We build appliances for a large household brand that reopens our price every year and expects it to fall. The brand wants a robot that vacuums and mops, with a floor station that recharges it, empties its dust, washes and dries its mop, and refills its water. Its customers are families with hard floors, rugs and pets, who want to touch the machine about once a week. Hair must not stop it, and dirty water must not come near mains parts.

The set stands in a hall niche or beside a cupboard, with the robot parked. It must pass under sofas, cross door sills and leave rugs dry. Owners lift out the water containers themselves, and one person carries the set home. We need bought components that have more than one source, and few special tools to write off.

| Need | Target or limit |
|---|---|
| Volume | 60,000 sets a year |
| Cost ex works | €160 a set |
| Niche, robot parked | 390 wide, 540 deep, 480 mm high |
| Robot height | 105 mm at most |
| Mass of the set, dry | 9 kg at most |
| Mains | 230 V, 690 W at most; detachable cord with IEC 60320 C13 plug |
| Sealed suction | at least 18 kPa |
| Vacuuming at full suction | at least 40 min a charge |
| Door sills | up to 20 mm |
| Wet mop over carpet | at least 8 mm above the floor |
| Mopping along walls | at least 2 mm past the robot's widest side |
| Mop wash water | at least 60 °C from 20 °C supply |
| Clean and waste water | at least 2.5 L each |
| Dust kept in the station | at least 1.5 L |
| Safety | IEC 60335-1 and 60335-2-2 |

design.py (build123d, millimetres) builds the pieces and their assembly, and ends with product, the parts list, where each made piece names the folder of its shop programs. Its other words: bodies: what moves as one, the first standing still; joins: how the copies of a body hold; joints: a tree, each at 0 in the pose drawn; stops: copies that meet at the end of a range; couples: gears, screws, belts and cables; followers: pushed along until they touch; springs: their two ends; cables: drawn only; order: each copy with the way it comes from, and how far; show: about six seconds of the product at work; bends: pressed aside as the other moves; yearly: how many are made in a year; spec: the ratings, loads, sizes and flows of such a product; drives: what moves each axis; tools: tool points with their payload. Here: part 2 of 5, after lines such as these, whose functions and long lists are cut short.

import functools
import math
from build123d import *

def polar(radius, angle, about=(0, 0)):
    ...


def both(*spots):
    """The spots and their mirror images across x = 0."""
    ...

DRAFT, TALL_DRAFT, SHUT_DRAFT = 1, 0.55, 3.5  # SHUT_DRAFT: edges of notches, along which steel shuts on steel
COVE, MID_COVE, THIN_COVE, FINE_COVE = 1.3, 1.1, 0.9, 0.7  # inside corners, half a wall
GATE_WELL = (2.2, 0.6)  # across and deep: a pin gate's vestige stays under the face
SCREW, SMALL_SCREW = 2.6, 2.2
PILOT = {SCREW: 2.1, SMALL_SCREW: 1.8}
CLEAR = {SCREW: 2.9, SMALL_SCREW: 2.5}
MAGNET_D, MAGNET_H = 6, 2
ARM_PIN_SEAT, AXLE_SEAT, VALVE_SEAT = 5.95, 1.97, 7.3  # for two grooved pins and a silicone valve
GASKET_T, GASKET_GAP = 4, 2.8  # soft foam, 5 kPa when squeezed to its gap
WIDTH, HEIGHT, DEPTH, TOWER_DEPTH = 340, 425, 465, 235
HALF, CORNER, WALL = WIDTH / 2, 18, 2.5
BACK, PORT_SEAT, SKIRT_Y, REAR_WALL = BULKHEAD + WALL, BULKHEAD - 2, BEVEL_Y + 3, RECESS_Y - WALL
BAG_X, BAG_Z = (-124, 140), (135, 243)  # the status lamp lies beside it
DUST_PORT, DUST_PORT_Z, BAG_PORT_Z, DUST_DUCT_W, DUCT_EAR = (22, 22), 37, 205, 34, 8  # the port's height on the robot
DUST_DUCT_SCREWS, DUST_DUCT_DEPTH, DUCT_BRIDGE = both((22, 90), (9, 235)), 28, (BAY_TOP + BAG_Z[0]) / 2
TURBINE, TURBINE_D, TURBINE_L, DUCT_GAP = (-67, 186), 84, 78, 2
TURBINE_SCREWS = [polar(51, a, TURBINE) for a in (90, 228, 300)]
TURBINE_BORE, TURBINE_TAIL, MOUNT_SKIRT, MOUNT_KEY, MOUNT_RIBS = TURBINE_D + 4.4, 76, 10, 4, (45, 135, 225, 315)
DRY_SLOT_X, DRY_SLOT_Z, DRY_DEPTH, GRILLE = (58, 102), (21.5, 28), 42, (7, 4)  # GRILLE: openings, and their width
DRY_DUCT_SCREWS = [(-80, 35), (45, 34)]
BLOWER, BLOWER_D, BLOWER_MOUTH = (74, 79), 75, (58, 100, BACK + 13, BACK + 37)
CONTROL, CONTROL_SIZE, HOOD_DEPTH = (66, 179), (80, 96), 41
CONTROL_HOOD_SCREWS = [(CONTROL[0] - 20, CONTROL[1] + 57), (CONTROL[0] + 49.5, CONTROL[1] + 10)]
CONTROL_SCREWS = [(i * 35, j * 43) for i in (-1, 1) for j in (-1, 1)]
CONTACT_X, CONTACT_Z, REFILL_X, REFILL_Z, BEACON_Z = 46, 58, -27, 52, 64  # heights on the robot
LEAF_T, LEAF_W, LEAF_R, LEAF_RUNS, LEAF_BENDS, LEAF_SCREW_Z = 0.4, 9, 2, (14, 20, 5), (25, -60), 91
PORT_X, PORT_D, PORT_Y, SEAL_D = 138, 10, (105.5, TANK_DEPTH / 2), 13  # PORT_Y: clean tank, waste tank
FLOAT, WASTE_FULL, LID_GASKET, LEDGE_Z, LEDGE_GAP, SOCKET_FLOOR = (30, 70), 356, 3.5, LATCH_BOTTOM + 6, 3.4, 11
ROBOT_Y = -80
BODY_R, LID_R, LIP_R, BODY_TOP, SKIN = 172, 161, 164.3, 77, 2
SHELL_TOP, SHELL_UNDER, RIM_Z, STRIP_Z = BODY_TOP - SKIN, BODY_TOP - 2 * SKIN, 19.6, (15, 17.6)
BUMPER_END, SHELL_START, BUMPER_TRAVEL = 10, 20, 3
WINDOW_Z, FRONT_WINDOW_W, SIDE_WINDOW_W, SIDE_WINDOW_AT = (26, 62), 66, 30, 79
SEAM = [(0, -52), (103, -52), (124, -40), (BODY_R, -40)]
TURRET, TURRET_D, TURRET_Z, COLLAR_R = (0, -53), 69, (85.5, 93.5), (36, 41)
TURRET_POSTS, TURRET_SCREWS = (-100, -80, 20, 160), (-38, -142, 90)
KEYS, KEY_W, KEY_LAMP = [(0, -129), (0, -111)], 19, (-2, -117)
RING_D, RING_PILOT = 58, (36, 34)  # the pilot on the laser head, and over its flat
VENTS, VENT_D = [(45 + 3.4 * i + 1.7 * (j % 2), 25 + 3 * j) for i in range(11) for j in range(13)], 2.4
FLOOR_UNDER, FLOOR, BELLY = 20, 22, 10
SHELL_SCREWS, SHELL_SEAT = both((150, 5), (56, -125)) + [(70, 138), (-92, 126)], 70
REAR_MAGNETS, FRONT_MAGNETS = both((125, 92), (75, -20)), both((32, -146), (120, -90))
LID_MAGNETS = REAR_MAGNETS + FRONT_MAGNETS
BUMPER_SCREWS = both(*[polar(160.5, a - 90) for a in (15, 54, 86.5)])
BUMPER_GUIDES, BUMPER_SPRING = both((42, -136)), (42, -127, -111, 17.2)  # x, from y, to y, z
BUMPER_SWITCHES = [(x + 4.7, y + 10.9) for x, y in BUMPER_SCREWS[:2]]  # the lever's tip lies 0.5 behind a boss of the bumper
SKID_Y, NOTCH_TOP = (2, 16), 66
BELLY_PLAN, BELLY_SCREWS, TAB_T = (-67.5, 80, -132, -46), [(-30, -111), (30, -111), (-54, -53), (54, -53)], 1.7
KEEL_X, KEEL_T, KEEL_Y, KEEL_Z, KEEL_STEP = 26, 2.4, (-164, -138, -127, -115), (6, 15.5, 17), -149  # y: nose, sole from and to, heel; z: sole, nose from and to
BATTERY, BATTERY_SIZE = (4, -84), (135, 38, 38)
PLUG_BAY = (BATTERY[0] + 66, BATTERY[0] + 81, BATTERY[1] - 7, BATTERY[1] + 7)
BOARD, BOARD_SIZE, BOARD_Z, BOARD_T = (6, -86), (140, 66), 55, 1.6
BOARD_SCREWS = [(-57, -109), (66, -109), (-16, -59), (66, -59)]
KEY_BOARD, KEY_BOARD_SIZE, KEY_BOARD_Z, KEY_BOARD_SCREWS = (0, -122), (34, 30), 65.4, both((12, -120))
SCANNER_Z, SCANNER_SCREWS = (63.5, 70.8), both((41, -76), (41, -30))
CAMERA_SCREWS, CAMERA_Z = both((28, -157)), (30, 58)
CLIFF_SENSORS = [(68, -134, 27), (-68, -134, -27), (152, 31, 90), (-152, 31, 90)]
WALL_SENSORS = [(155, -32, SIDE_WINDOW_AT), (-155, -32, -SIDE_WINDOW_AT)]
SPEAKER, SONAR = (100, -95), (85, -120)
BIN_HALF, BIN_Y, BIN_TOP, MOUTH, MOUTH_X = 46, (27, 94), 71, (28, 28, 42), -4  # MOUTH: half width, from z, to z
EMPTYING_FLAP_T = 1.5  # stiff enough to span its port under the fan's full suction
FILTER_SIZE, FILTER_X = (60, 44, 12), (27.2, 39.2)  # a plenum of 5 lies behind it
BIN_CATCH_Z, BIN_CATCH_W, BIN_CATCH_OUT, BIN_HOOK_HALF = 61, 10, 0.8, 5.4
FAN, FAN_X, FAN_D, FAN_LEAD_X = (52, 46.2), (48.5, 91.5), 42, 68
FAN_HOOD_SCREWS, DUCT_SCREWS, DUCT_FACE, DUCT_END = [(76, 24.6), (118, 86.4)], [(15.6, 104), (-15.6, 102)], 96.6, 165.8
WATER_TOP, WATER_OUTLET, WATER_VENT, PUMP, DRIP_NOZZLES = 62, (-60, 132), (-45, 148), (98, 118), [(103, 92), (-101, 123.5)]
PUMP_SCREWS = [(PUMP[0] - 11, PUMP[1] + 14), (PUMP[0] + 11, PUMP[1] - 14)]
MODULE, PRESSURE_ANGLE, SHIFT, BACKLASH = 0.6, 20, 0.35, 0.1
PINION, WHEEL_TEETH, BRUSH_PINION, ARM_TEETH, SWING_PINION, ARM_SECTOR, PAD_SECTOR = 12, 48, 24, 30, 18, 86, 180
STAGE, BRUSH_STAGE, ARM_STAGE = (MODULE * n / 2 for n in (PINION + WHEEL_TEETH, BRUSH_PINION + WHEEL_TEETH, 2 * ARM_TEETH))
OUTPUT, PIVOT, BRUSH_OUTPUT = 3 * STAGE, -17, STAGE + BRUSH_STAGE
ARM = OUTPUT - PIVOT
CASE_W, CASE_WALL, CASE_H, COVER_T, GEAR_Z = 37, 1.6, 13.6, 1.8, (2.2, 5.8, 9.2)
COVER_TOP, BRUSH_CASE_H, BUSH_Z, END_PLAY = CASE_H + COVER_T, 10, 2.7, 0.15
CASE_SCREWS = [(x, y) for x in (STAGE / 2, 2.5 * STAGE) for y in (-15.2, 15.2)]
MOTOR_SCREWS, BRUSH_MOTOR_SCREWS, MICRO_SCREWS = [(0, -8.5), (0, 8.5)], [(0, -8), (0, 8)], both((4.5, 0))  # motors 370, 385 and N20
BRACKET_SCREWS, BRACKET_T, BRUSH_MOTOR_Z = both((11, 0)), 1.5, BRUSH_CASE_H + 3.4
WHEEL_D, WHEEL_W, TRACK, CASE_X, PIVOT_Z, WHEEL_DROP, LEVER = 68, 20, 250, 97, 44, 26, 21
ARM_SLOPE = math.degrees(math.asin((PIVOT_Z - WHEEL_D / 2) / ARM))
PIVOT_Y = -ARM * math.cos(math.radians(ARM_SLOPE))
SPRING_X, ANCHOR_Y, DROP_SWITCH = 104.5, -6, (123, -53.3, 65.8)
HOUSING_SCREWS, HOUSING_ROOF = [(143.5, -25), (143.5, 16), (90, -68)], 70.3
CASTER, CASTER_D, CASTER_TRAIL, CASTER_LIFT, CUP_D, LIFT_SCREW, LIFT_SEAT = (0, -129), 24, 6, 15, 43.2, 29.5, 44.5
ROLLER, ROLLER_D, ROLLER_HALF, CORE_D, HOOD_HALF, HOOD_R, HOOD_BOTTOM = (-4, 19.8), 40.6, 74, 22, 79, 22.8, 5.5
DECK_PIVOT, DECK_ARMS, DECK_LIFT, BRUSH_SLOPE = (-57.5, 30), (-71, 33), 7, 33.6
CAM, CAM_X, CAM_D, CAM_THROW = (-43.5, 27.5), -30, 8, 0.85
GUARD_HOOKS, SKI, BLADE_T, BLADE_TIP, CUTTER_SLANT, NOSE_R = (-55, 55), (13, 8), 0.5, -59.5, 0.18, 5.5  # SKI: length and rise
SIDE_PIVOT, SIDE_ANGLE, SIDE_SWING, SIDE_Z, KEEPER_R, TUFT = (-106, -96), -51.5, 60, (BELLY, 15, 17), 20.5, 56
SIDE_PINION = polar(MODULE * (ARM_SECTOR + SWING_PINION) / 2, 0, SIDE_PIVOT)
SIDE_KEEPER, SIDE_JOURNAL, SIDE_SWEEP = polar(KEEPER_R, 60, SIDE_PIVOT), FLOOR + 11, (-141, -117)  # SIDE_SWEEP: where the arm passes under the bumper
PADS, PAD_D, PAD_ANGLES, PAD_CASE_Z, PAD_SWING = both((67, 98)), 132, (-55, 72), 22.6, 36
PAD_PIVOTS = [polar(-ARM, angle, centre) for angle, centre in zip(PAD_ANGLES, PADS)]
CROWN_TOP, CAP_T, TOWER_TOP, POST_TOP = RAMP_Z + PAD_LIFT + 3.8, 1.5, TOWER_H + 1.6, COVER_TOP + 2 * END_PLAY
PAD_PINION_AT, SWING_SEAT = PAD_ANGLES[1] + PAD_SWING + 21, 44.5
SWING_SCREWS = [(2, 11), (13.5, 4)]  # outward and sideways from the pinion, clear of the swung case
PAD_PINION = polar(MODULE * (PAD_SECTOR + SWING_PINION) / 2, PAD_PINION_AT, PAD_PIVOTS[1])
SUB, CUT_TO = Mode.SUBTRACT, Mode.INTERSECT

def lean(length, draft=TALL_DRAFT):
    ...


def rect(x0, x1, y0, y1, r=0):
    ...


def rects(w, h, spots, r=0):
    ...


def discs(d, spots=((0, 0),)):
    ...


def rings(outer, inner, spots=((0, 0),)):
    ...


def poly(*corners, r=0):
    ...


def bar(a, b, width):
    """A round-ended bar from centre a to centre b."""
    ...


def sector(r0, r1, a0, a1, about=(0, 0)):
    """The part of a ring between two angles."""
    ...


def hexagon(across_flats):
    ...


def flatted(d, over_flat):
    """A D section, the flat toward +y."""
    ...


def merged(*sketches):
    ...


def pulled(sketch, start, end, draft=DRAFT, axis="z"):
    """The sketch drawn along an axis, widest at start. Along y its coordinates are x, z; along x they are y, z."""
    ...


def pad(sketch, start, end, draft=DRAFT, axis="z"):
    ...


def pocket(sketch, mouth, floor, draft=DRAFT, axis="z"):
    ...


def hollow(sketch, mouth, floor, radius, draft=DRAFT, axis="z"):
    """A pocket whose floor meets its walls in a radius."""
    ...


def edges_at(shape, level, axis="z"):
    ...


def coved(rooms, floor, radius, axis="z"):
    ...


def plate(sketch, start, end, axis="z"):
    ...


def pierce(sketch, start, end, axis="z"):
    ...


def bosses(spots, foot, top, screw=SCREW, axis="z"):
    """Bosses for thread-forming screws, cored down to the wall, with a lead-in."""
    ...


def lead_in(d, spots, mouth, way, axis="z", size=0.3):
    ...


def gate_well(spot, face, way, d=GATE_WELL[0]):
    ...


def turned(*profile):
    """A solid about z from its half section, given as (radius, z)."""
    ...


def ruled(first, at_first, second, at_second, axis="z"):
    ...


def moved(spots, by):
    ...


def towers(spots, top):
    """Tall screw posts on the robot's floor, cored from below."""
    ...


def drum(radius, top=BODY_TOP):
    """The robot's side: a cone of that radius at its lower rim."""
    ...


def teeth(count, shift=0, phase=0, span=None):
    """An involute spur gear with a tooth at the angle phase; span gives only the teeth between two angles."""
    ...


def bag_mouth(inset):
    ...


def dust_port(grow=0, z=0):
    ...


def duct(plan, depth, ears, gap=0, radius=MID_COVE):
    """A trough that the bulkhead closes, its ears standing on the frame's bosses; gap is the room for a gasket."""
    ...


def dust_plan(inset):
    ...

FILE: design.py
def make_dust_duct():
    with BuildPart() as trough:
        duct(dust_plan, DUST_DUCT_DEPTH, DUST_DUCT_SCREWS, DUCT_GAP)
    return trough.part


def drying_plan(inset):
    out, inner, low, i = DRY_SLOT_X[1] + 6, DRY_SLOT_X[0] - 8, 6, inset
    return poly((i - out, low + i), (out - i, low + i), (out - i, 41 - i), (inner + i, 41 - i), (inner + i, 14.5 - i), (-inner - i, 14.5 - i), (-inner - i, 30 - i), (i - out, 30 - i), r=1.5)


def drying_notches():
    """For the heater's lead, and a weep hole."""
    return [pulled(rect(104, 110, 30.5, 34.5), BACK, BACK + 8, 3, "y"), pulled(rect(-1.2, 1.2, 5, 8.5), BACK, BACK + 2, 3, "y")]


def make_drying_duct():
    with BuildPart() as trough:
        duct(drying_plan, DRY_DEPTH, DRY_DUCT_SCREWS, radius=FINE_COVE)
        pad(rects(5, 1.6, [(x, 26.2) for x in (54, 104)]), BACK + DRY_DEPTH - 1, BACK + 2, TALL_DRAFT, "y")  # ledges of the heater
        add(drying_notches(), mode=SUB)
        pierce(rect(*BLOWER_MOUTH, 2), 36, 42)  # from the blower
    return trough.part


def make_turbine_housing():
    length = TURBINE_L + 2 * GASKET_GAP + 2
    with BuildPart() as housing:
        duct(lambda inset: discs(TURBINE_BORE + 4 - 2 * inset, [TURBINE]), length, TURBINE_SCREWS)
        ribs = [bar(polar(TURBINE_TAIL / 2 + 2.8, a, TURBINE), polar(TURBINE_BORE / 2 - 1, a, TURBINE), 1.8) for a in MOUNT_RIBS]
        pad(merged(*ribs), BACK + length - 2, BACK + length - 2 - MOUNT_SKIRT, TALL_DRAFT, "y")  # key the rubber mount
        pierce(merged(*[sector(10, 26, a + 8, a + 52, TURBINE) for a in range(0, 360, 60)]), BACK + length - 2, BACK + length, "y")
    return housing.part


def control_plan(inset):
    """Open downward, where the leads leave."""
    (x, z), (w, h) = CONTROL, CONTROL_SIZE
    return rect(x - w / 2 - 4.5 + inset, x + w / 2 + 4.5 - inset, z - h / 2 - 6 - 10 * inset, z + h / 2 + 4 - inset, 4 - inset)


def over_hood_end():
    return pulled(rect(-HALF, HALF, CONTROL[1] - CONTROL_SIZE[1] / 2 - 1, HEIGHT), BACK, BACK + HOOD_DEPTH, SHUT_DRAFT, "y")


def make_control_hood():
    """Keeps drips and spray off the control board."""
    with BuildPart() as hood:
        duct(control_plan, HOOD_DEPTH, CONTROL_HOOD_SCREWS)
        add(over_hood_end(), mode=CUT_TO)
    return hood.part


def gasket(sketch, thickness):
    with BuildPart() as sheet:
        plate(sketch, 0, thickness)
    return sheet.part


def turbine_cup(bore, outside):
    """A rubber cup round one end of the turbine; the bead under it is squeezed by 0.7."""
    add(turned((28, 0), (33, 0), (33.3, -0.7), (34.7, -0.7), (35, 0), (outside / 2, 0), (outside / 2 - lean(MOUNT_SKIRT, DRAFT), MOUNT_SKIRT), (bore / 2, MOUNT_SKIRT), (bore / 2 - 0.1, GASKET_GAP), (28, GASKET_GAP)))


def make_turbine_gasket():
    """Seals the turbine's mouth on the bulkhead, bears its pull, and centres it in the housing."""
    with BuildPart() as cup:
        turbine_cup(TURBINE_D - 0.1, TURBINE_BORE + 0.1)
    return cup.part


def make_turbine_mount():
    """Takes the starting torque from the turbine's two notches to the housing's ribs."""
    outside = TURBINE_BORE - 2 * lean(TURBINE_L + 2 * GASKET_GAP, DRAFT) + 0.3
    with BuildPart() as cup:
        turbine_cup(TURBINE_TAIL - 0.1, outside)
        fillet(edges_at(cup.part, 0).sort_by(SortBy.LENGTH)[-1], COVE)
        pad(rects(6, MOUNT_KEY, both((TURBINE_TAIL / 2 - 2, 0))), GASKET_GAP, MOUNT_SKIRT)
        pierce(merged(*[bar(polar(TURBINE_TAIL / 2 + 2.8, a), polar(outside, a), 1.8) for a in MOUNT_RIBS]), 0, MOUNT_SKIRT)
    return cup.part


def make_duct_gasket():
    """Its web covers the gap between bay and bag chamber."""
    return gasket(dust_plan(-1.5) - (dust_plan(3.5) - rects(DUST_DUCT_W, 16, [(0, DUCT_BRIDGE)])), 3)


def make_door_gasket():
    return gasket(Pos(0, -sum(BAG_Z) / 2) * (bag_mouth(-5) - bag_mouth(0)), 3)


def make_port_gasket():
    return gasket(dust_port(4) - dust_port(), GASKET_T)


def make_port_seal():
    """Buttons into the deck and takes a tank's spigot; the hose is bonded on its nipple."""
    grip, bore = SEAL_D / 2 + 0.15, PORT_D / 2 - 0.35
    with BuildPart() as seal:
        add(turned((bore, 1.5), (7.7, 1.5), (7.7, 0), (grip, 0), (grip, -3.2), (7.3, -3.3), (grip, -5.5), (grip, -12.5), (2.8, -14.5), (2.8, -22), (1.6, -22), (1.6, -SOCKET_FLOOR), (bore, -SOCKET_FLOOR)))
    return seal.part


PIN_FLAT = 3.9  # from the middle: it keeps the gate's vestige off the seal


def make_port_pin():
    """Stands on a port seal's floor and pushes the tank's valve open; the water passes on both sides of its bridge."""
    with BuildPart() as pin:
        plate(rings(PORT_D - 0.2, 4.4) - behind(PIN_FLAT), 0, 1.6)
        add(ruled(rects(5.8, 1.6, [(0, 0)]), 1.6, rects(1.6, 1.3, [(0, 0)]), SOCKET_FLOOR - 1))
    return pin.part


def make_refill_nozzle():
    """Docked, its shank and not only its pointed tip stands in the bore of the robot's valve, and seals there."""
    with BuildPart() as nozzle:
        add(turned((1.1, 18.5), (1.7, 18.5), (2.7, 15), (2.9, 8), (4, 4), (4, 1.5), (6, 1.5), (6, 0), (4.05, 0), (4.05, -2.6), (4.7, -2.7), (2.8, -5.5), (2.8, -12), (1.5, -12)))
    return nozzle.part


def make_station_contact():
    """A leaf, its origin under its screw; it runs along +x and bows up."""
    heading, spot, edges = 0, Vector(-6, LEAF_T / 2), []
    for run, bend in zip(LEAF_RUNS, (*LEAF_BENDS, 0)):
        end = spot + Vector(*polar(run, heading))
        edges.append(Edge.make_line(spot, end))
        if bend:
            square = math.copysign(90, bend)
            centre = polar(LEAF_R + LEAF_T / 2, heading + square, (end.X, end.Y))
            arc = [polar(LEAF_R + LEAF_T / 2, heading - square + bend * f, centre) for f in (0, 0.5, 1)]
            edges.append(Edge.make_three_point_arc(*arc))
            heading, spot = heading + bend, Vector(*arc[-1])
    section = Plane(origin=(-6, 0, LEAF_T / 2), x_dir=(0, 1, 0), z_dir=(1, 0, 0)) * rects(LEAF_W, LEAF_T, [(0, 0)])
    with BuildPart() as leaf:
        sweep(section, path=Plane.XZ * Wire(edges))
        pierce(discs(CLEAR[SCREW]), 0, LEAF_T)
    return leaf.part


def circuit_board(size, holes):
    with BuildPart() as board:
        plate(rects(*size, [(0, 0)], 2) - discs(3.2, holes), 0, BOARD_T)
    return board.part


def make_control_board():
    return circuit_board(CONTROL_SIZE, CONTROL_SCREWS)


# ---------------------------------------------------------------- robot, skin


def behind(y):
    return rect(-200, 200, y, 200)


def window(width, grow=0):
    return rect(-width / 2 - grow, width / 2 + grow, WINDOW_Z[0] - grow, WINDOW_Z[1] + grow, 6 + grow)


WINDOWS = [(0, FRONT_WINDOW_W), (SIDE_WINDOW_AT, SIDE_WINDOW_W), (-SIDE_WINDOW_AT, SIDE_WINDOW_W)]  # the right one mirrors the left
CONTACT_ANGLE = math.degrees(math.asin(CONTACT_X / BODY_R))
CONTACT_SEAT = BODY_R - 0.8
TURRET_SPOTS = [polar(32, a, TURRET) for a in TURRET_SCREWS]


def bumper_notch():
    """Behind the bumper the shell is open."""
    return pulled(rect(-200, 200, -200, 0), RIM_Z, NOTCH_TOP, SHUT_DRAFT)


def skirt_room():
    """Inside bumper and shell."""
    return coved(drum(BODY_R - 2.2, SHELL_TOP), SHELL_TOP, MID_COVE)


def make_upper_shell():
    tuck = LID_R + 0.5
    with BuildPart() as shell:
        pad(discs(2 * BODY_R) & behind(SHELL_START), RIM_Z, BODY_TOP, TALL_DRAFT)
        fillet(shell.edges().group_by(Axis.Z)[-1].sort_by(SortBy.LENGTH)[-1], 1.8)
        pierce(discs(2 * LID_R + 1.2), BODY_TOP, SHELL_TOP)
        add(drum(tuck, SHELL_TOP))
        add(skirt_room() & pulled(behind(SHELL_START + SKIN), RIM_Z, SHELL_TOP, TALL_DRAFT), mode=SUB)
        plate(discs(2 * LID_R + 5) & behind(SHELL_START + 1), SHELL_UNDER, SHELL_TOP)
        add(coved(drum(tuck - SKIN, SHELL_UNDER), SHELL_UNDER, MID_COVE), mode=SUB)
        add(bumper_notch(), mode=SUB)
        pocket(rect(-200, 200, -1, SKID_Y[1] + 0.4), RIM_Z, FLOOR + 0.2)  # over the chassis's skids
        # screw cups and magnet cups
        pad(discs(9, SHELL_SCREWS), SHELL_UNDER, SHELL_SEAT)
        pocket(discs(5.6, SHELL_SCREWS), SHELL_TOP, SHELL_SEAT + 1.8)
        pierce(discs(CLEAR[SCREW], SHELL_SCREWS), SHELL_SEAT, SHELL_SEAT + 1.8)
        pad(discs(12.4, LID_MAGNETS), SHELL_UNDER, SHELL_TOP - 5.2)
        pierce(discs(9.3, LID_MAGNETS), SHELL_TOP, SHELL_TOP - MAGNET_H)
        pierce(discs(MAGNET_D + 0.1, LID_MAGNETS), SHELL_TOP - MAGNET_H, SHELL_TOP - 2 * MAGNET_H)
        bosses(SCANNER_SCREWS, SHELL_UNDER, SCANNER_Z[0] + 2)
        bosses(KEY_BOARD_SCREWS, SHELL_UNDER, KEY_BOARD_Z + BOARD_T)
        pad(discs(3.5, [(-30, 122), (-30, 148), (-72, 130)]), SHELL_UNDER, WATER_TOP + 1.8)  # hold the water tank down
        # take the pads' thrust from the towers of their drives
        pad(rings(8, 5, PADS[:1]) + sector(ARM - 0.8, ARM + 0.8, PAD_ANGLES[1] - 4, PAD_ANGLES[1] + PAD_SWING + 4, PAD_PIVOTS[1]), SHELL_UNDER, PAD_CASE_Z + TOWER_TOP + 0.25)
        openings = [rect(-BIN_HALF - 1.5, BIN_HALF + 1.5, BIN_Y[0] - 3.2, BIN_Y[1] + 3.2, 6), discs(RING_D + 1, [TURRET]), bar(*KEYS, KEY_W - 5)]
        pierce(merged(*openings, discs(PILOT[SCREW] - 0.1, KEY_BOARD_SCREWS), discs(CLEAR[SMALL_SCREW], TURRET_SPOTS)), SHELL_UNDER, SHELL_TOP)
        # rear: dust port, refill port, docking receiver and charging contacts
        ports = dust_port(0, DUST_PORT_Z) + discs(13, [(REFILL_X, REFILL_Z)]) + discs(8.1, [(-REFILL_X, BEACON_Z)])
        land = DUCT_END + GASKET_GAP  # flat on both sides, for the gaskets of duct and station
        add(pulled(rect(-15.8, 15.8, land - lean(SHELL_TOP - DUST_PORT_Z), BODY_R), SHELL_TOP, FLOOR + 0.2, TALL_DRAFT) & drum(BODY_R - 1))
        pocket(dust_port(4.4, DUST_PORT_Z), BODY_R, PORT_SEAT - ROBOT_Y - GASKET_GAP, axis="y")
        pierce(ports + discs(3, both((CONTACT_X, CONTACT_Z))), BODY_R - 12, BODY_R + 1, "y")
        for side in (1, -1):
            add(Rot(0, 0, side * CONTACT_ANGLE) * pulled(rects(19, 15, [(0, CONTACT_Z)], 3), CONTACT_SEAT + 1, CONTACT_SEAT, 30, "y"), mode=SUB)
        pierce(discs(VENT_D, VENTS), 140, BODY_R, "x")
    return shell.part


def lid_panel(side):
    """The lid ahead of its seam (side -1) or behind it (side 1), with its half of the turret's collar."""
    seam = [(x, y + side * 0.35) for x, y in SEAM[1:]]
    half = poly(*[(-x, y) for x, y in seam[::-1]], *seam, (BODY_R, side * 200), (-BODY_R, side * 200))
    add(turned((0, SHELL_TOP), (LID_R, SHELL_TOP), (LID_R, BODY_TOP - 0.6), (LID_R - 0.8, BODY_TOP), (0, BODY_TOP)))
    add(Pos(*TURRET) * turned((COLLAR_R[0], BODY_TOP), (COLLAR_R[1], BODY_TOP), (COLLAR_R[0] + 1.5, BODY_TOP + 1.4), (COLLAR_R[0], BODY_TOP + 1.4)))
    pocket(discs(2 * COLLAR_R[0] + 0.2, [TURRET]), BODY_TOP + 1.4, SHELL_TOP)
    add(pulled(half, SHELL_TOP, BODY_TOP + 2), mode=CUT_TO)


def make_front_lid():
    with BuildPart() as lid:
        lid_panel(-1)
        pierce(bar(*KEYS, KEY_W + 0.4), SHELL_TOP, BODY_TOP)
        plate(rings(9, MAGNET_D + 0.1, FRONT_MAGNETS), SHELL_TOP, SHELL_TOP - MAGNET_H)
    return lid.part


def make_rear_lid():
    with BuildPart() as lid:
        lid_panel(1)
        plate(rings(9, MAGNET_D + 0.1, REAR_MAGNETS), SHELL_TOP, SHELL_TOP - MAGNET_H)
    return lid.part


KEY_GATE = (KEY_W / 2, KEY_BOARD[1] + 2)


def key_gate_recess():
    return pulled(rects(2 * GATE_WELL[1], 3, [KEY_GATE]), SHELL_TOP, SHELL_TOP + 1.2, SHUT_DRAFT)


def make_key_pad():
    """Smoked and translucent: black until the lamp shines through."""
    with BuildPart() as keys:
        plate(bar(*KEYS, KEY_W), SHELL_TOP, BODY_TOP + 0.2)
        chamfer(keys.edges().group_by(Axis.Z)[-1], 0.5)
        add(key_gate_recess(), mode=SUB)
        pad(discs(4, KEYS), SHELL_TOP, KEY_BOARD_Z + BOARD_T + 2.75)
        pad(discs(2.4, [KEY_LAMP]), SHELL_TOP, KEY_BOARD_Z + BOARD_T + 1.5)  # leads the lamp's light up
    return keys.part


def make_turret_cap():
    low, top = TURRET_Z
    with BuildPart() as cap:
        pad(discs(TURRET_D, [TURRET]), low, top)
        chamfer(cap.edges().group_by(Axis.Z)[-1], 0.7)
        pocket(discs(54, [TURRET]), top, top - 0.3, 30)
        hollow(discs(TURRET_D - 3.6, [TURRET]), low, top - 2.1, THIN_COVE)
        pad(merged(*[bar(polar(31.2, a, TURRET), polar(32.6, a, TURRET), 3) for a in TURRET_POSTS]), top - 2, SHELL_TOP, TALL_DRAFT)
        bosses(TURRET_SPOTS, top - 2.1, SHELL_TOP, SMALL_SCREW)
    return cap.part


def beam_notch():
    return pulled(rect(-15, 15, 15, 35), SHELL_TOP + 1, 85, 3)


def make_turret_ring():
    """The teal shroud of the laser head; the beam leaves by its notch. It passes up through the shell with the scanner."""
    with BuildPart() as ring:
        pad(discs(RING_D), SHELL_TOP + 1, 88.5)
        hollow(discs(RING_D - 3.4), SHELL_TOP + 1, 87, THIN_COVE)
        pierce(flatted(RING_PILOT[0] + 0.15, RING_PILOT[1] + 0.15), 87, 88.5)
        add(beam_notch(), mode=SUB)
    return ring.part


def over_skids():
    """The bumper's ends ride on the chassis's skids, so that a high push doesn't cock it."""
    return pulled(behind(SKID_Y[0] - BUMPER_TRAVEL - 1), RIM_Z, FLOOR + 0.15, SHUT_DRAFT)


def make_bumper():
    ahead = pulled(rect(-200, 200, -200, BUMPER_END), RIM_Z, BODY_TOP, TALL_DRAFT)
    with BuildPart() as bumper:
        add(drum(BODY_R))
        fillet(bumper.edges().group_by(Axis.Z)[-1], 2.5)
        add(skirt_room(), mode=SUB)
        pierce(discs(2 * LIP_R), SHELL_TOP, BODY_TOP)
        add(ahead, mode=CUT_TO)
        add(over_skids(), mode=SUB)
        for angle, width in WINDOWS:
            reach = math.sqrt((BODY_R - 3.5) ** 2 - (width / 2) ** 2)
            add(Rot(0, 0, angle) * ruled(window(width, -1), -reach, window(width, 4.5), -BODY_R - 3, "y"), mode=SUB)
        for x, y in BUMPER_SCREWS:
            out = lambda radius: polar(radius, math.degrees(math.atan2(y, x)))
            add(pulled(bar(out(LIP_R - 2), out(BODY_R - 2), 2.2), SHELL_TOP, RIM_Z, TALL_DRAFT) - pulled(discs(2 * LIP_R), SHELL_TOP, RIM_Z, TALL_DRAFT))
            pad(bar((x, y), out(LIP_R + 1.1), 1.1), RIM_Z, RIM_Z + 7, TALL_DRAFT)
        pad(discs(5.4, BUMPER_SCREWS), RIM_Z, RIM_Z + 8.5)
        pierce(discs(PILOT[SCREW], BUMPER_SCREWS), RIM_Z, RIM_Z + 7.2)
        lead_in(PILOT[SCREW], BUMPER_SCREWS, RIM_Z, 1)
    return bumper.part


def make_bumper_strip():
    """The rubbing strip under the bumper; its two tabs slide on posts of the chassis."""
    low, flange = STRIP_Z
    x, seat, _, z = BUMPER_SPRING
    with BuildPart() as strip:
        add(turned((156, flange), (156, RIM_Z), (BODY_R + 0.2, RIM_Z), (BODY_R + 1.8, flange + 0.4), (BODY_R + 1.8, flange), (BODY_R + 0.5, low), (BODY_R - 1.6, low), (BODY_R - 1.8, flange)))
        pierce(behind(-4) + bar(SIDE_PIVOT, (SIDE_PIVOT[0], SIDE_PIVOT[1] - BUMPER_TRAVEL), 33.6), low, RIM_Z)
        pocket(sector(BODY_R - 5, BODY_R + 5, *SIDE_SWEEP), low, flange, 3)
        plate(rects(13, 29, both((x, seat - 14.5))), flange, RIM_Z)
        pad(rects(6, 2, both((x, seat - 1))), flange, low)
        pierce(merged(discs(CLEAR[SCREW], BUMPER_SCREWS), *[bar((u, v - 0.2), (u, v - BUMPER_TRAVEL + 0.2), 5.9) for u, v in BUMPER_GUIDES]), flange, RIM_Z)
    return strip.part


def pane(width, frame):
    """A window's pane, behind an opening that faces -y."""
    with BuildPart() as glass:
        add(drum(BODY_R - 2.25) - drum(BODY_R - 3.75))
        add(pulled(window(width, 2), -BODY_R, -150, 0, "y"), mode=CUT_TO)
        if frame:
            add((drum(BODY_R - 1.4) - drum(BODY_R - 2.6)) & pulled(window(width - 8, -4) - window(width - 8, -5.6), -BODY_R, -150, 0, "y"))
    return glass.part


def make_front_window():
    return pane(FRONT_WINDOW_W, True)


def make_side_window():
    return pane(SIDE_WINDOW_W, False)


def make_robot_contact():
    return gasket(rects(17, 13, [(0, 0)], 2), 0.8)


# ---------------------------------------------------------------- robot, chassis and what it carries


def wheel_plan(grow):
    """Inside the left wheel housing, at the floor."""
    g, inner, lane, outer = grow, CASE_X - 0.8, TRACK / 2 - WHEEL_W / 2 - 2, TRACK / 2 + WHEEL_W / 2 + 2.4
    return poly((inner - g, PIVOT_Y - 6.3 - g), (outer + g, PIVOT_Y - 6.3 - g), (outer + g, 36.5 + g), (lane - g, 36.5 + g), (lane - g, 20.5 + g), (inner - g, 20.5 + g), r=1.5 + g)


def water_plan(inset):
    i = inset
    knee = (-44 + i, 122 + i)
    plan = (poly((-16 - i, 108 + i), (-16 - i, 170), (-84 + i, 170), (-84 + i, knee[1]), knee, (knee[0], 108 + i)) & discs(2 * (164 - i))).face()
    plan = plan.fillet_2d(max(3.2 - i, 0.5), plan.vertices().sort_by_distance(knee)[1:])
    return Sketch([plan.fillet_2d(max(THIN_COVE + i, 0.5), plan.vertices().sort_by_distance(knee)[:1])])


def brackets(centre, angle, holes):
    return [polar(y, angle + 90, polar(x, angle, centre)) for x, y in holes]


LIFT_MOTOR = (CASTER[0] + LIFT_SCREW, CASTER[1])
BRACKETS = [(LIFT_MOTOR, 90, LIFT_SEAT, BRACKET_SCREWS), (PAD_PINION, PAD_PINION_AT, SWING_SEAT, SWING_SCREWS), ((CAM_X - 12, CAM[0]), 90, CAM[1] + 5, BRACKET_SCREWS)]
DECK_STUBS = [DECK_ARMS[0] + 5.5, DECK_ARMS[1] - 5.5]
DECK_KEEPERS = [(x, DECK_PIVOT[0] + 4.9) for x in DECK_STUBS]
BATTERY_TOP = BELLY + SKIN + BATTERY_SIZE[2] + 0.4


def battery_plan(grow):
    return rects(BATTERY_SIZE[0] + 1.4 + 2 * grow, BATTERY_SIZE[1] + 1.2 + 2 * grow, [BATTERY], 2 + grow)


def plug_notch():
    """In the end wall of the battery's pocket; at the floor it is as wide as the plug's bay."""
    (x0, x1, y0, y1), top = PLUG_BAY, BATTERY_TOP + 1.8
    flare = lean(top - FLOOR, SHUT_DRAFT)
    return pulled(rect(x0 - flare, x1 + flare, y0 - flare, y1 + flare, 1 + flare), top, FLOOR, SHUT_DRAFT)


def sensor_plan(grow, sensors=CLIFF_SENSORS + WALL_SENSORS):
    return merged(*[Pos(x, y) * Rot(0, 0, a) * rects(16 + 2 * grow, 8 + 2 * grow, [(0, 0)]) for x, y, a in sensors])

def make_chassis():
    spring_x, seat, spring_end, _ = BUMPER_SPRING
    with BuildPart() as chassis:
        outline = (discs(2 * LIP_R) - behind(-1)) + discs(2 * (LID_R - 1.9)) + (discs(2 * (BODY_R - 2.6)) & behind(SHELL_START + SKIN + 0.5))
        outline += discs(2 * (BODY_R - 0.6)) & rect(-200, 200, *SKID_Y)
        notches = [bar((x, y + k), (x * 1.1, y * 1.1 + k), 7) for x, y in BUMPER_SCREWS for k in (0, BUMPER_TRAVEL / 2, BUMPER_TRAVEL)]
        wells = wheel_plan(-0.2) & (rect(0, CASE_X + COVER_TOP + 2.4, -71, 50) + behind(-42.5))
        deck = merged(rect(-HOOD_HALF - 1.5, 93.4, -29, 21), rect(-38, 38, 0, 26), rect(HOOD_HALF - 1, 93.4, -48, 0), rects(12, 55, [(x, -4) for x in GUARD_HOOKS]), rects(4.4, 4, [(x, -29) for x in (*DECK_ARMS, CAM_X + 5.5)]))
        swing = sector(ARM - 4.6, ARM + 4.6, PAD_ANGLES[1] - 4, PAD_ANGLES[1] + PAD_SWING + 4, PAD_PIVOTS[1])
        plate(outline - [*notches, wells, wells.mirror(Plane.YZ), deck, swing, discs(9.2, PADS[:1])], FLOOR_UNDER, FLOOR)
        # battery pocket, open below; the pack goes in plugged, its plug passing up the bay at its end
        pad(battery_plan(1.8), FLOOR, BATTERY_TOP + 1.8, TALL_DRAFT)
        towers(BOARD_SCREWS, BOARD_Z)
        hollow(battery_plan(0), FLOOR_UNDER, BATTERY_TOP, THIN_COVE, TALL_DRAFT)
        add(plug_notch(), mode=SUB)
        pierce(rect(*PLUG_BAY, 1), FLOOR_UNDER, FLOOR)
        towers(SHELL_SCREWS, SHELL_SEAT)
        # caster sleeve, slotted for the cup's ear
        pad(discs(CUP_D + 4.4, [CASTER]) + rects(22, 4, [(0, CASTER[1] + CUP_D / 2 + 0.7)]), FLOOR, LIFT_SEAT - 1, TALL_DRAFT)
        pad(discs(CUP_D + 4.4, [CASTER]), FLOOR_UNDER, BELLY, TALL_DRAFT)
        pocket(discs(CUP_D + 0.75, [CASTER]), LIFT_SEAT - 1, BELLY, TALL_DRAFT)
        pierce(poly((CASTER[1] - 30, BELLY + 9), (CASTER[1] - 3, BELLY), (CASTER[1] - 30, BELLY)), -30, 30, "x")  # rides up sills
        pocket(rect(15, 30, CASTER[1] - 5.5, CASTER[1] + 5.5), LIFT_SEAT - 1, FLOOR + 0.5, TALL_DRAFT)
        for centre, angle, top, holes in BRACKETS:
            bosses(brackets(centre, angle, holes), FLOOR, top)
        # brush deck: cradles, keepers, rests under its arms, the bed of the cam's motor and the cam's stops
        pad(rects(4, 8.4, [(x, DECK_PIVOT[0]) for x in DECK_STUBS]), FLOOR, DECK_PIVOT[1] + 2.1)
        bosses(DECK_KEEPERS, FLOOR, DECK_PIVOT[1] + 2.1)
        for x in DECK_STUBS:
            pierce(bar(DECK_PIVOT, (DECK_PIVOT[0], 40), 4.2), x - 2.2, x + 2.2, "x")
        pad(rects(4, 3, [(x, -33.5) for x in DECK_ARMS]), FLOOR, DECK_PIVOT[1] - 3.1)
        pad(rects(2.6, 3, [(CAM_X + 10.2, CAM[0] + side * 6.7) for side in (1, -1)]), FLOOR, CAM[1] - 1.5)
        pad(rects(2, 5, [(CAM_X + 12.3, CAM[0])]), FLOOR, CAM[1])
        plate(rects(22, 8, [(CAM_X - 12, CAM[0])]), FLOOR, CAM[1] - 5)
        pad(rects(8, 1.6, [(CAM_X - 4, CAM[0] + side * 6.85) for side in (1, -1)]), FLOOR, FLOOR + 6, TALL_DRAFT)
        plate(rects(1.6, 8, [(CAM_X + 0.85, CAM[0]), (CAM_X - 24.85, CAM[0])]), FLOOR, CAM[1] - 2.8)
        # side brush: bearing, keeper and the seat of the swing motor
        pad(discs(33, [SIDE_PIVOT]), FLOOR, SIDE_JOURNAL)
        pocket(discs(29.35, [SIDE_PIVOT]), FLOOR_UNDER, SIDE_JOURNAL, TALL_DRAFT)
        bosses([SIDE_KEEPER], FLOOR_UNDER, SIDE_Z[1] - 0.2)
        pierce(discs(PILOT[SCREW] - 0.1, [SIDE_KEEPER]), FLOOR_UNDER, FLOOR)
        plate(rects(7, 14, [SIDE_PINION], 2), FLOOR_UNDER, FLOOR_UNDER - 0.5)
        pierce(discs(4.2, [SIDE_PINION]) + discs(1.8, [(SIDE_PINION[0], SIDE_PINION[1] + x) for x, _ in MICRO_SCREWS]), FLOOR_UNDER - 1, FLOOR)
        # pads: pivot posts, glides, pegs that fix the left case and stop the right one, a post under the swing pinion, and the drip hoses' sockets
        pad(discs(5.88, PAD_PIVOTS), FLOOR, PAD_CASE_Z + POST_TOP, TALL_DRAFT)
        pocket(discs(PILOT[SCREW] + 0.05, PAD_PIVOTS), PAD_CASE_Z + POST_TOP, FLOOR, TALL_DRAFT)
        glides = [rings(9, 6.3, PAD_PIVOTS), rings(20, 17, PADS[:1]), sector(ARM - 12, ARM - 10, PAD_ANGLES[1] - 8, PAD_ANGLES[1] + PAD_SWING + 8, PAD_PIVOTS[1])]
        plate(merged(*glides), FLOOR, PAD_CASE_Z)
        ends = [polar(CASE_W / 2 + 1.9, way + a, polar(ARM / 2, way, PAD_PIVOTS[1])) for way, a in ((PAD_ANGLES[1], -90), (PAD_ANGLES[1] + PAD_SWING, 90))]
        pad(discs(4, ends + [polar(CASE_W / 2 + 1.9, PAD_ANGLES[0] + a, PADS[0]) for a in (-90, 90)]), FLOOR, FLOOR + 7)
        pad(discs(3.6, [polar(3, PAD_PINION_AT, PAD_PINION)]), FLOOR, SWING_SEAT + BRACKET_T - 10.1)
        pad(discs(6, DRIP_NOZZLES), FLOOR, FLOOR + 9)
        pocket(discs(3.1, DRIP_NOZZLES), FLOOR + 9, FLOOR)
        pierce(discs(1.6, DRIP_NOZZLES), FLOOR_UNDER, FLOOR)
        # under the floor: bosses of wheel housings, bottom cover and bumper, and the bumper springs' troughs
        hanging = [(both(*HOUSING_SCREWS), FLOOR_UNDER - 4.5), (BELLY_SCREWS, BELLY + 4.3), (BUMPER_GUIDES, STRIP_Z[1] - 0.2)]
        for spots, end in hanging:
            pad(discs(5.4, spots), FLOOR_UNDER, end)
        pad(discs(5.2, BUMPER_GUIDES), FLOOR, FLOOR + 4)
        for spots, end in hanging:
            pierce(discs(PILOT[SCREW], spots), end, FLOOR + 4 * (spots is BUMPER_GUIDES))
        troughs = rects(9.6, 12, both((spring_x, spring_end - 4))) - rects(6.4, 12, both((spring_x, spring_end - 6)))
        pad(troughs, FLOOR_UNDER, 14.5)
        # pockets and pins of the small units
        bosses(CAMERA_SCREWS + PUMP_SCREWS, FLOOR, CAMERA_Z[0])
        pad(sensor_plan(1.4) + discs(26, [SPEAKER]) + discs(15, [SONAR]), FLOOR, FLOOR + 3)
        pierce(sensor_plan(0.1) + discs(23.2, [SPEAKER]) + discs(12.2, [SONAR]), FLOOR, FLOOR + 3)
        through = [sensor_plan(-1.2, CLIFF_SENSORS), discs(10, [SONAR]), discs(2.5, [SPEAKER] + [polar(6, a, SPEAKER) for a in range(0, 360, 60)]), discs(CLEAR[SCREW], FAN_HOOD_SCREWS + DUCT_SCREWS)]
        pierce(merged(*through), FLOOR_UNDER, FLOOR)
        plate(discs(1.9, [(x + k * 3.25, y) for x, y in BUMPER_SWITCHES for k in (1, -1)]), FLOOR, FLOOR + 3)
        pad(water_plan(-1.7) - water_plan(-0.1), FLOOR, FLOOR + 3)
        plate(rects(34, 16, [(sum(FAN_X) / 2 + 1, FAN[0])]), FLOOR, FAN[1] - FAN_D / 2 - 1.7)
        # the bin's guides: the tall ones hold it against its gaskets; sills close the ends of the emptying duct
        pad(rects(1.6, 14, both((BIN_HALF + 0.7, BIN_Y[1] - 12))) + rects(14, 1.6, both((30, BIN_Y[1] + 0.7))), FLOOR, FLOOR + 3)
        pad(rects(1.8, 5, both((BIN_HALF - 6, BIN_Y[0] - 2.15))) + rects(6, 1.8, [(-BIN_HALF - 2.65, FAN[0])]), FLOOR, FAN[1] + 2, TALL_DRAFT)
        pad(rects(DUST_PORT[0] + 0.4, 1.6, [(0, DUCT_FACE + 0.8), (0, DUCT_END - 0.8)]), FLOOR, DUST_PORT_Z - DUST_PORT[1] / 2)
    return chassis.part


def pinion_tab():
    """Keeps the side brush's swing pinion on."""
    return discs(7, [SIDE_PINION]) + rect(SIDE_PINION[0], BELLY_PLAN[0] + 1, SIDE_PINION[1] - 3.5, SIDE_PINION[1] + 3.5)


def over_tab():
    return pulled(pinion_tab(), BELLY + TAB_T, FLOOR_UNDER, -SHUT_DRAFT)


def belly_notches():
    """For the bumper's tabs."""
    return pulled(rects(15, 8, both((BUMPER_SPRING[0], BELLY_PLAN[2]))), FLOOR_UNDER, 14.6, SHUT_DRAFT)


def keels():
    """Beside the caster. They lift the nose onto a sill, whose edge then passes under cup and side arm and meets the caster's wheel well below its axle."""
    (nose, toe, instep, heel), (sole, tip, _) = KEEL_Y, KEEL_Z
    profile = poly((nose, FLOOR_UNDER), (nose, tip), (toe, sole), (instep, sole), (heel, BELLY), (heel, FLOOR_UNDER))
    return pulled(rects(KEEL_T, 2 * (heel - nose), both((KEEL_X, heel))), FLOOR_UNDER, sole) & pulled(profile, -100, 100, 0, "x")


def over_keels():
    """Room for the bumper's strip; behind it the keels bear on the chassis."""
    front = KEEL_Y[0] - 1
    return pulled(rects(KEEL_T + 2, KEEL_STEP - front, both((KEEL_X, (front + KEEL_STEP) / 2))), KEEL_Z[2], FLOOR_UNDER, -SHUT_DRAFT)


def make_bottom_cover():
    x0, x1, y0, y1 = BELLY_PLAN
    ear = lambda i: rect(x1 - 10, PLUG_BAY[1] + 2.5 - i, PLUG_BAY[2] - 2.5 + i, PLUG_BAY[3] + 2.5 - i, 3 - i)
    plan = lambda i: rect(x0 + i, x1 - i, y0 + i, y1 - i, 5 - i) + ear(i) - discs(CUP_D + 5.4 + 2 * i, [CASTER]) - discs(28 + 2 * i, [(x1 - 4, y0)])  # clear of the caster and a cliff sensor
    prow = lambda rise: pulled(poly((y0 - 8, BELLY + 6 + rise), (y0 + 8, BELLY + rise), (y0 + 8, 0), (y0 - 8, 0)), -100, 100, 0, "x")  # rides up sills
    with BuildPart() as cover:
        pad(plan(0), FLOOR_UNDER, BELLY)
        add(prow(0), mode=SUB)
        add(keels() - over_keels())
        add(coved(pulled(plan(1.6), FLOOR_UNDER, BELLY + SKIN), BELLY + SKIN, THIN_COVE) - prow(SKIN), mode=SUB)
        add(belly_notches(), mode=SUB)
        pad(rects(2, 14, both((BUMPER_SPRING[0], BUMPER_SPRING[2] - 6))), BELLY + SKIN, 14.5)
        plate(pinion_tab(), BELLY, BELLY + TAB_T)
        plate(rings(7, 4, [SIDE_PINION]), BELLY + TAB_T, BELLY + 2.6)
        add(pulled(rects(1.8, 10, [(x0 + 0.4, SIDE_PINION[1])]), BELLY, FLOOR_UNDER) & over_tab())
        pad(discs(9, BELLY_SCREWS), BELLY + SKIN, BELLY + 4.3)
        pocket(discs(5.6, BELLY_SCREWS), BELLY, BELLY + 2.5)
        pierce(discs(CLEAR[SCREW], BELLY_SCREWS), BELLY, BELLY + 4.3)
    return cover.part


def bin_plan(inset):
    return rect(inset - BIN_HALF, BIN_HALF - inset, BIN_Y[0] + inset, BIN_Y[1] - inset, 5 - inset)


def bin_mouth(grow=0):
    return rect(MOUTH_X - MOUTH[0] - grow, MOUTH_X + MOUTH[0] + grow, MOUTH[1] - grow, MOUTH[2] + grow, 3 + grow)


def make_bin():
    with BuildPart() as tub:
        pad(bin_plan(0), BIN_TOP, FLOOR, TALL_DRAFT)
        chamfer(tub.edges().group_by(Axis.Z)[0], 1.2)
        pad(rect(-BIN_CATCH_W / 2, BIN_CATCH_W / 2, BIN_Y[0] - BIN_CATCH_OUT, BIN_Y[1] + BIN_CATCH_OUT), BIN_TOP, BIN_CATCH_Z, TALL_DRAFT)  # catches of the lid
        hollow(bin_plan(1.6), BIN_TOP, FLOOR + 1.6, THIN_COVE, TALL_DRAFT)
        # the frame that the filter seals on, the ribs at its ends, and the sill that holds its foot
        seat = (FILTER_X[1] + 0.05, FILTER_X[1] + 1.85)
        for wall, side in zip(BIN_Y, (1, -1)):
            pad(rect(seat[0], seat[1] + 0.3, wall + side * 1.2, wall + side * 6.5), FLOOR + 1, BIN_TOP - 2.7, TALL_DRAFT)
            pad(rect(FILTER_X[0] + 3, FILTER_X[0] + 5, wall + side * 1.2, sum(BIN_Y) / 2 - side * (FILTER_SIZE[0] / 2 + 0.05)), FLOOR + 1, FLOOR + 30, TALL_DRAFT)
        pad(rect(*seat, BIN_Y[0] + 1.5, BIN_Y[1] - 1.5), FLOOR + 1, FLOOR + 4.6)
        pad(rects(1.6, 40, [(FILTER_X[0] - 0.9, sum(BIN_Y) / 2)]), FLOOR + 1, FLOOR + 5)
        pierce(bin_mouth(), BIN_Y[0] - 1, BIN_Y[0] + 2.3, "y")
        pierce(dust_port(-2, DUST_PORT_Z), BIN_Y[1] - 2.3, BIN_Y[1] + 1, "y")
        pierce(discs(30, [FAN]), BIN_HALF - 2.1, BIN_HALF + 1, "x")
    return tub.part


def make_bin_lid():
    middle = sum(BIN_Y) / 2
    wells = [(0, middle + side * 12) for side in (1, -1)]
    with BuildPart() as lid:
        plate(bin_plan(0), BIN_TOP, BIN_TOP + 1.6)
        plate(bin_plan(1.7) - bin_plan(3), BIN_TOP, BIN_TOP - 2.5)
        pad(rect(FILTER_X[1] - 3, FILTER_X[1] - 1.6, BIN_Y[0] + 2, BIN_Y[1] - 2), BIN_TOP, FLOOR + 1.7 + FILTER_SIZE[1])  # seals on the filter's top
        pad(rects(1.4, 30, [(FILTER_X[0] - 0.8, middle)]), BIN_TOP, FLOOR + FILTER_SIZE[1] - 1)  # holds it on its frame
        # two finger wells to lift the bin by; the rear lid bears on the rib between them
        add(coved(pulled(rects(33, 19, wells, 5.5), BIN_TOP, BIN_TOP - 11), BIN_TOP - 11, THIN_COVE + 1.5))
        fillet([edge for edge in edges_at(lid.part, BIN_TOP) if abs(edge.center().X) < 20 and abs(edge.center().Y - middle) < 25], THIN_COVE)
        hollow(rects(30, 16, wells, 4), BIN_TOP + 1.6, BIN_TOP - 9.5, THIN_COVE)
        pad(bar((-12, middle), (12, middle), 2), BIN_TOP + 1.6, SHELL_TOP - 0.3)
        for wall, side in zip(BIN_Y, (-1, 1)):
            out = lambda u: wall + side * (BIN_CATCH_OUT + u)
            hook = [(0.05, BIN_TOP + 1.6), (0.15, BIN_CATCH_Z), (-0.7, BIN_CATCH_Z), (-0.7, BIN_CATCH_Z - 0.6), (0.5, BIN_CATCH_Z - 3), (1.2, BIN_CATCH_Z - 3), (1.4, BIN_TOP + 1.6)]
            plate(rect(-BIN_CATCH_W / 2 - 3, BIN_CATCH_W / 2 + 3, wall - side, out(1.4)), BIN_TOP, BIN_TOP + 1.6)
            pierce(rect(-BIN_CATCH_W / 2 - 0.5, BIN_CATCH_W / 2 + 0.5, out(0.1), out(-1.4)), BIN_TOP, BIN_TOP + 1.6)
            add(pulled(poly(*[(out(u), z) for u, z in hook]), -BIN_CATCH_W, BIN_CATCH_W, 0, "x") & pulled(rect(-BIN_HOOK_HALF, BIN_HOOK_HALF, 0, 120), BIN_TOP + 1.6, BIN_CATCH_Z - 4, SHUT_DRAFT))
    return lid.part


def make_emptying_flap():
    """Glued along its top edge only: the fan draws it shut, and the station's turbine draws it open."""
    return gasket(dust_port(-0.6), EMPTYING_FLAP_T)


def make_inlet_flap():
    """Glued inside the bin along its top edge only: the air draws it open, and without air it keeps the dirt in."""
    return gasket(rects(2 * MOUTH[0] + 3, MOUTH[2] - MOUTH[1] + 6, [(0, 1.5)], 2), 0.5)


def make_throat_gasket():
    """A thin lip, so that the deck floats freely along the bin's wall."""
    mouth = lambda grow: rects(2 * MOUTH[0] + 2 * grow, MOUTH[2] - MOUTH[1] + 2 * grow, [(0, 0)], 3 + grow)
    with BuildPart() as lip:
        add(ruled(mouth(2.2), 0, mouth(4.2), 4.7))
        add(ruled(mouth(1.65), 1, mouth(3.22), 4.7), mode=SUB)
        pierce(mouth(-0.6), 0, 1)
    return lip.part


def make_fan_gasket():
    return gasket(rings(FAN_D - 1, 31), GASKET_T)


def fan_hood_plan(i):
    corners = [(FAN_X[0] + 1 + i, FAN[0] - 25 + i), (98 - i, FAN[0] - 25 + i), (109 - i, 41 + i), (200, 41 + i), (200, 84 - i), (104 + i, 84 - i), (96 + i, FAN[0] + 25 - i), (FAN_X[0] + 1 + i, FAN[0] + 25 - i)]
    return poly(*corners)


def hood_bosses(spots):
    pad(discs(5.6, spots), FLOOR, FLOOR + 8.5)
    pierce(discs(PILOT[SCREW], spots), FLOOR, FLOOR + 7)
    lead_in(PILOT[SCREW], spots, FLOOR, 1)


def fan_hood_notches():
    """The fan's cradle, and the way of its lead."""
    (y, z), half = FAN, FAN_D / 2 + 0.3
    foot = half + lean(z - FLOOR, SHUT_DRAFT)
    cradle = discs(2 * half, [FAN]) - rect(0, 200, 0, z) + poly((y - half, z), (y - foot, FLOOR), (y + foot, FLOOR), (y + half, z))
    return [pulled(cradle, 0, FAN_X[0] + 3.6, 0, "x"), pulled(rects(8, 8, [(FAN_LEAD_X, y - 24)]), FLOOR, z + 4, SHUT_DRAFT)]


def make_fan_hood():
    """Clamps the fan to the floor and leads its air to the vents."""
    roof = FAN[1] + FAN_D / 2 + 1.7
    with BuildPart() as hood:
        pad(fan_hood_plan(0) & discs(2 * (BODY_R - 2.7)), FLOOR, roof + 1.8, TALL_DRAFT)
        pocket(fan_hood_plan(1.8), FLOOR, roof, TALL_DRAFT)
        add(fan_hood_notches(), mode=SUB)
        pad(rects(1.8, 8, [(FAN_X[1] + 1, FAN[0])]), roof, roof - 8)
        hood_bosses(FAN_HOOD_SCREWS)
    return hood.part


def make_emptying_duct():
    top, half = DUST_PORT_Z + DUST_PORT[1] / 2 + 4, DUST_PORT[0] / 2
    with BuildPart() as channel:
        pad(rect(-half - 2.4, half + 2.4, DUCT_FACE, DUCT_END), FLOOR, top, TALL_DRAFT)
        hollow(rect(-half - 0.4, half + 0.4, BIN_Y[1], 200), FLOOR, top - 2, MID_COVE, TALL_DRAFT)
        hood_bosses(DUCT_SCREWS)
    return channel.part


def make_water_tank():
    with BuildPart() as tank:
        pad(water_plan(0), WATER_TOP, FLOOR, TALL_DRAFT)
        hollow(water_plan(1.6), WATER_TOP, FLOOR + 1.6, THIN_COVE, TALL_DRAFT)
        pierce(discs(VALVE_SEAT, [(REFILL_X, REFILL_Z)]), 156, 166, "y")
    return tank.part


def make_water_tank_lid():
    with BuildPart() as lid:
        plate(water_plan(0), WATER_TOP, WATER_TOP + 1.8)
        plate(water_plan(1.7) - water_plan(3), WATER_TOP, WATER_TOP - 1.5)
        pad(discs(6, [WATER_OUTLET]), WATER_TOP, WATER_TOP - 4)
        pierce(discs(2.91, [WATER_OUTLET]) + discs(5, [WATER_VENT]), WATER_TOP - 4, WATER_TOP + 1.8)
    return lid.part


def make_main_board():
    return circuit_board(BOARD_SIZE, moved(BOARD_SCREWS, (-BOARD[0], -BOARD[1])))


def make_key_board():
    return circuit_board(KEY_BOARD_SIZE, moved(KEY_BOARD_SCREWS, (-KEY_BOARD[0], -KEY_BOARD[1])))


def make_motor_bracket():
    return gasket(rects(30, 14, [(0, 0)], 3) - [discs(4.2), discs(1.8, MICRO_SCREWS), discs(CLEAR[SCREW], BRACKET_SCREWS)], BRACKET_T)


def make_swing_bracket():
    return gasket(rect(-7.8, 17.5, -6.5, 15, 3) - [discs(4.2), discs(1.8, MICRO_SCREWS), discs(CLEAR[SCREW], SWING_SCREWS)], BRACKET_T)


# ---------------------------------------------------------------- gears and their cases

HALF_PITCH, GEAR_DISH = 180 / WHEEL_TEETH, 1.2
GEAR_PIN_SEAT = 2.05  # the pins lie captive between case and cover
IDLERS = [(STAGE, 0), (2 * STAGE, 0)]
SWING_GATE, PAD_GEAR_GATE, WHEEL_GEAR_GATE = (0, 2.8), (6.8, 0), (2.3, 0)


def motor_pinion(shaft, boss_z):
    """Its hub reaches up to the motor's boss, so that it is trapped between that and the case's floor."""
    top = boss_z - GEAR_Z[0] - END_PLAY
    with BuildPart() as pinion:
        plate(teeth(PINION, SHIFT), 0, 3.3)
        pad(discs(shaft + 2.6), 3.3, top, TALL_DRAFT)
        pocket(discs(shaft + 0.3), top, 4, TALL_DRAFT)
        pierce(flatted(shaft - 0.06, shaft - 0.33), 0, 4)
    return pinion.part


def make_motor_pinion():
    return motor_pinion(2, COVER_TOP - 1.6)


def make_brush_pinion():
    return motor_pinion(2.3, BRUSH_MOTOR_Z - 2)


def compound(pinion, dish=GEAR_DISH):
    with BuildPart() as gear:
        plate(teeth(WHEEL_TEETH, -SHIFT, HALF_PITCH), 0, 3)
        plate(teeth(pinion, SHIFT), 3, 7.4)
        if dish:
            pocket(discs(24), 0, dish, 5)
        if pinion > PINION:
            pocket(rings(MODULE * pinion - 4, 5.4), 7.4, 3, 2)
        pierce(discs(2.12), 0, 7.4)
    return gear.part


def make_compound_gear():
    return compound(PINION)


def make_second_gear():
    """Sintered, since its pinion bears 56 N when a wheel jams; its pores are filled with oil, so that it is its own bearing."""
    return compound(PINION, 0)


def make_brush_idler():
    return compound(BRUSH_PINION)


def make_swing_pinion():
    with BuildPart() as pinion:
        plate(teeth(SWING_PINION), 0, 5)
        pierce(flatted(2.96, 2.48), 0, 5)
        gate_well(SWING_GATE, 0, 1)
    return pinion.part


def case_plan(inset=0):
    return bar((0, 0), (OUTPUT, 0), CASE_W - 2 * inset)


def nose():
    return discs(9, [(PIVOT, 0)])


def make_gear_case():
    """Three stages of 4:1; the same case is a wheel's arm and a pad's drive."""
    output = [(OUTPUT, 0)]
    with BuildPart() as case:
        pad(case_plan() + nose(), CASE_H, 0, TALL_DRAFT)
        add(coved(pulled(case_plan(CASE_WALL), CASE_H, CASE_WALL, TALL_DRAFT), CASE_WALL, THIN_COVE) - pulled(nose(), CASE_H, CASE_WALL, -TALL_DRAFT), mode=SUB)
        bosses(CASE_SCREWS, CASE_WALL, CASE_H, SMALL_SCREW)
        for spot, top in zip(IDLERS, (GEAR_Z[0] + GEAR_DISH, GEAR_Z[1])):
            pad(discs(5, [spot]), CASE_WALL, top - END_PLAY)
            pierce(discs(GEAR_PIN_SEAT, [spot]), top, 0.7)
        pad(discs(12, output), CASE_WALL, GEAR_Z[2] - END_PLAY)
        pierce(discs(30.6, IDLERS[1:]) & discs(14, output), GEAR_Z[2], GEAR_Z[1] - 0.3)
        pocket(discs(8.4, output), GEAR_Z[2], BUSH_Z + 3)
        pierce(discs(7.93, output), BUSH_Z + 3, BUSH_Z)  # sintered bush, which the second gear overhangs
        pierce(discs(7.3, output), BUSH_Z, 0.8)  # O-ring 5 x 1.5, squeezed by 22%
        pierce(discs(5.4, output), 0.8, 0)
        pocket(discs(6.1, [(PIVOT, 0)]), 0, CASE_H, -TALL_DRAFT)
    return case.part


def cover_plate(extra=None):
    plate(merged(case_plan(), nose(), *extra or []), CASE_H, COVER_TOP)
    pad(discs(5, IDLERS[:1]), CASE_H, GEAR_Z[0] + 7.4 + END_PLAY)
    plate(discs(5, IDLERS[1:]), CASE_H, GEAR_Z[1] + 7.4 + END_PLAY)
    pierce(discs(GEAR_PIN_SEAT, IDLERS), GEAR_Z[0] + 7.4, 14.8)
    pierce(merged(discs(6.5), discs(3.2, MOTOR_SCREWS), discs(CLEAR[SMALL_SCREW], CASE_SCREWS), discs(6.1, [(PIVOT, 0)])), CASE_H, COVER_TOP)


def wheel_cover(side):
    pivot, output, tube_end = (PIVOT, 0), [(OUTPUT, 0)], 39.8
    peg = polar(LEVER, side * (90 + ARM_SLOPE), pivot)
    with BuildPart() as cover:
        cover_plate([bar(pivot, peg, 9), poly(pivot, peg, (-2, side * 17), (0, 0))])
        # the spring's peg ends at the housing's wall, so that the hook stays on; the finger presses the drop switch
        pad(discs(5, [peg]), CASE_H, 0.3, TALL_DRAFT)
        pocket(discs(2.2, [peg]), 0.3, CASE_H, TALL_DRAFT)
        pad(discs(4, [peg]), COVER_TOP, DROP_SWITCH[0] + 7 - CASE_X, TALL_DRAFT)
        pad(nose(), COVER_TOP, tube_end, TALL_DRAFT)
        pocket(discs(6.1, [pivot]), tube_end, CASE_H, -TALL_DRAFT)
        pad(discs(15.4, output), COVER_TOP, 22.7)
        pierce(discs(11.91, output), CASE_H, 21.6)  # sintered bush
        lead_in(11.91, output, CASE_H, 1)
        pierce(discs(8.6, output), 21.6, 22.7)
    return cover.part


def make_left_wheel_cover():
    return wheel_cover(1)


def make_right_wheel_cover():
    return wheel_cover(-1)


def make_wheel_gear():
    with BuildPart() as gear:
        plate(teeth(WHEEL_TEETH, -SHIFT, HALF_PITCH), GEAR_Z[2], CASE_H - 0.3)
        pocket(rings(24, 12), CASE_H - 0.3, CASE_H - 2, 5)
        plate(discs(6), GEAR_Z[2], BUSH_Z + 3.3)
        plate(discs(4.85), GEAR_Z[2], BUSH_Z + 0.1)
        pad(discs(7.88), CASE_H - 0.3, 23, TALL_DRAFT)
        pad(hexagon(6.6), 23, 30, TALL_DRAFT)
        pocket(discs(2.9), BUSH_Z + 0.1, 21, TALL_DRAFT)
        pocket(discs(PILOT[SCREW] + 0.05), 30, 21, 0.6)
        gate_well(WHEEL_GEAR_GATE, 30, -1, 1.6)
    return gear.part


WHEEL_Z, HUB_COLLAR = TRACK / 2 - WHEEL_W / 2 - CASE_X, (16.8, 20)


def make_wheel_hub():
    web, rim = 30, WHEEL_D - 10
    with BuildPart() as hub:
        pad(discs(rim), web, WHEEL_Z, TALL_DRAFT)
        pad(discs(rim), web, WHEEL_Z + WHEEL_W, TALL_DRAFT)
        hollow(rings(rim - 4, HUB_COLLAR[1]), WHEEL_Z, web, MID_COVE)
        hollow(discs(rim - 4), WHEEL_Z + WHEEL_W, web + 2, MID_COVE)
        pocket(discs(HUB_COLLAR[0]), WHEEL_Z, 23)  # labyrinth over the bush
        hollow(rings(16.4, 11), 23, web, THIN_COVE)
        pocket(hexagon(6.72), 23, web, TALL_DRAFT)
        pierce(discs(CLEAR[SCREW]), web, web + 2)
        pad(merged(*[bar(polar(8, a), polar(27.4, a), 1.4) for a in range(0, 360, 60)]), web + 2, web + 5)
    return hub.part


def make_tyre():
    middle, blocks = WHEEL_Z + WHEEL_W / 2, 18
    with BuildPart() as tyre:
        for row, edge in enumerate((WHEEL_Z, WHEEL_Z + WHEEL_W)):
            gaps = [Rot(0, 0, (k + row / 2) * 360 / blocks) * rects(5, 4, [(WHEEL_D / 2, 0)]) for k in range(blocks)]
            plate(discs(WHEEL_D) - gaps, middle, edge)
        pierce(discs(WHEEL_D - 11.5), WHEEL_Z, WHEEL_Z + WHEEL_W)
    return tyre.part


ANCHOR_FOOT, ANCHOR_COLLAR, RAISED_STOP_Y = PIVOT_Z + LEVER - 2.8, PIVOT_Z + LEVER + 0.6, (2.6, 4.8)


def anchor_post():
    return rect(SPRING_X - 1.3, SPRING_X + 1.3, ANCHOR_Y + 0.9, ANCHOR_Y + 3.9)
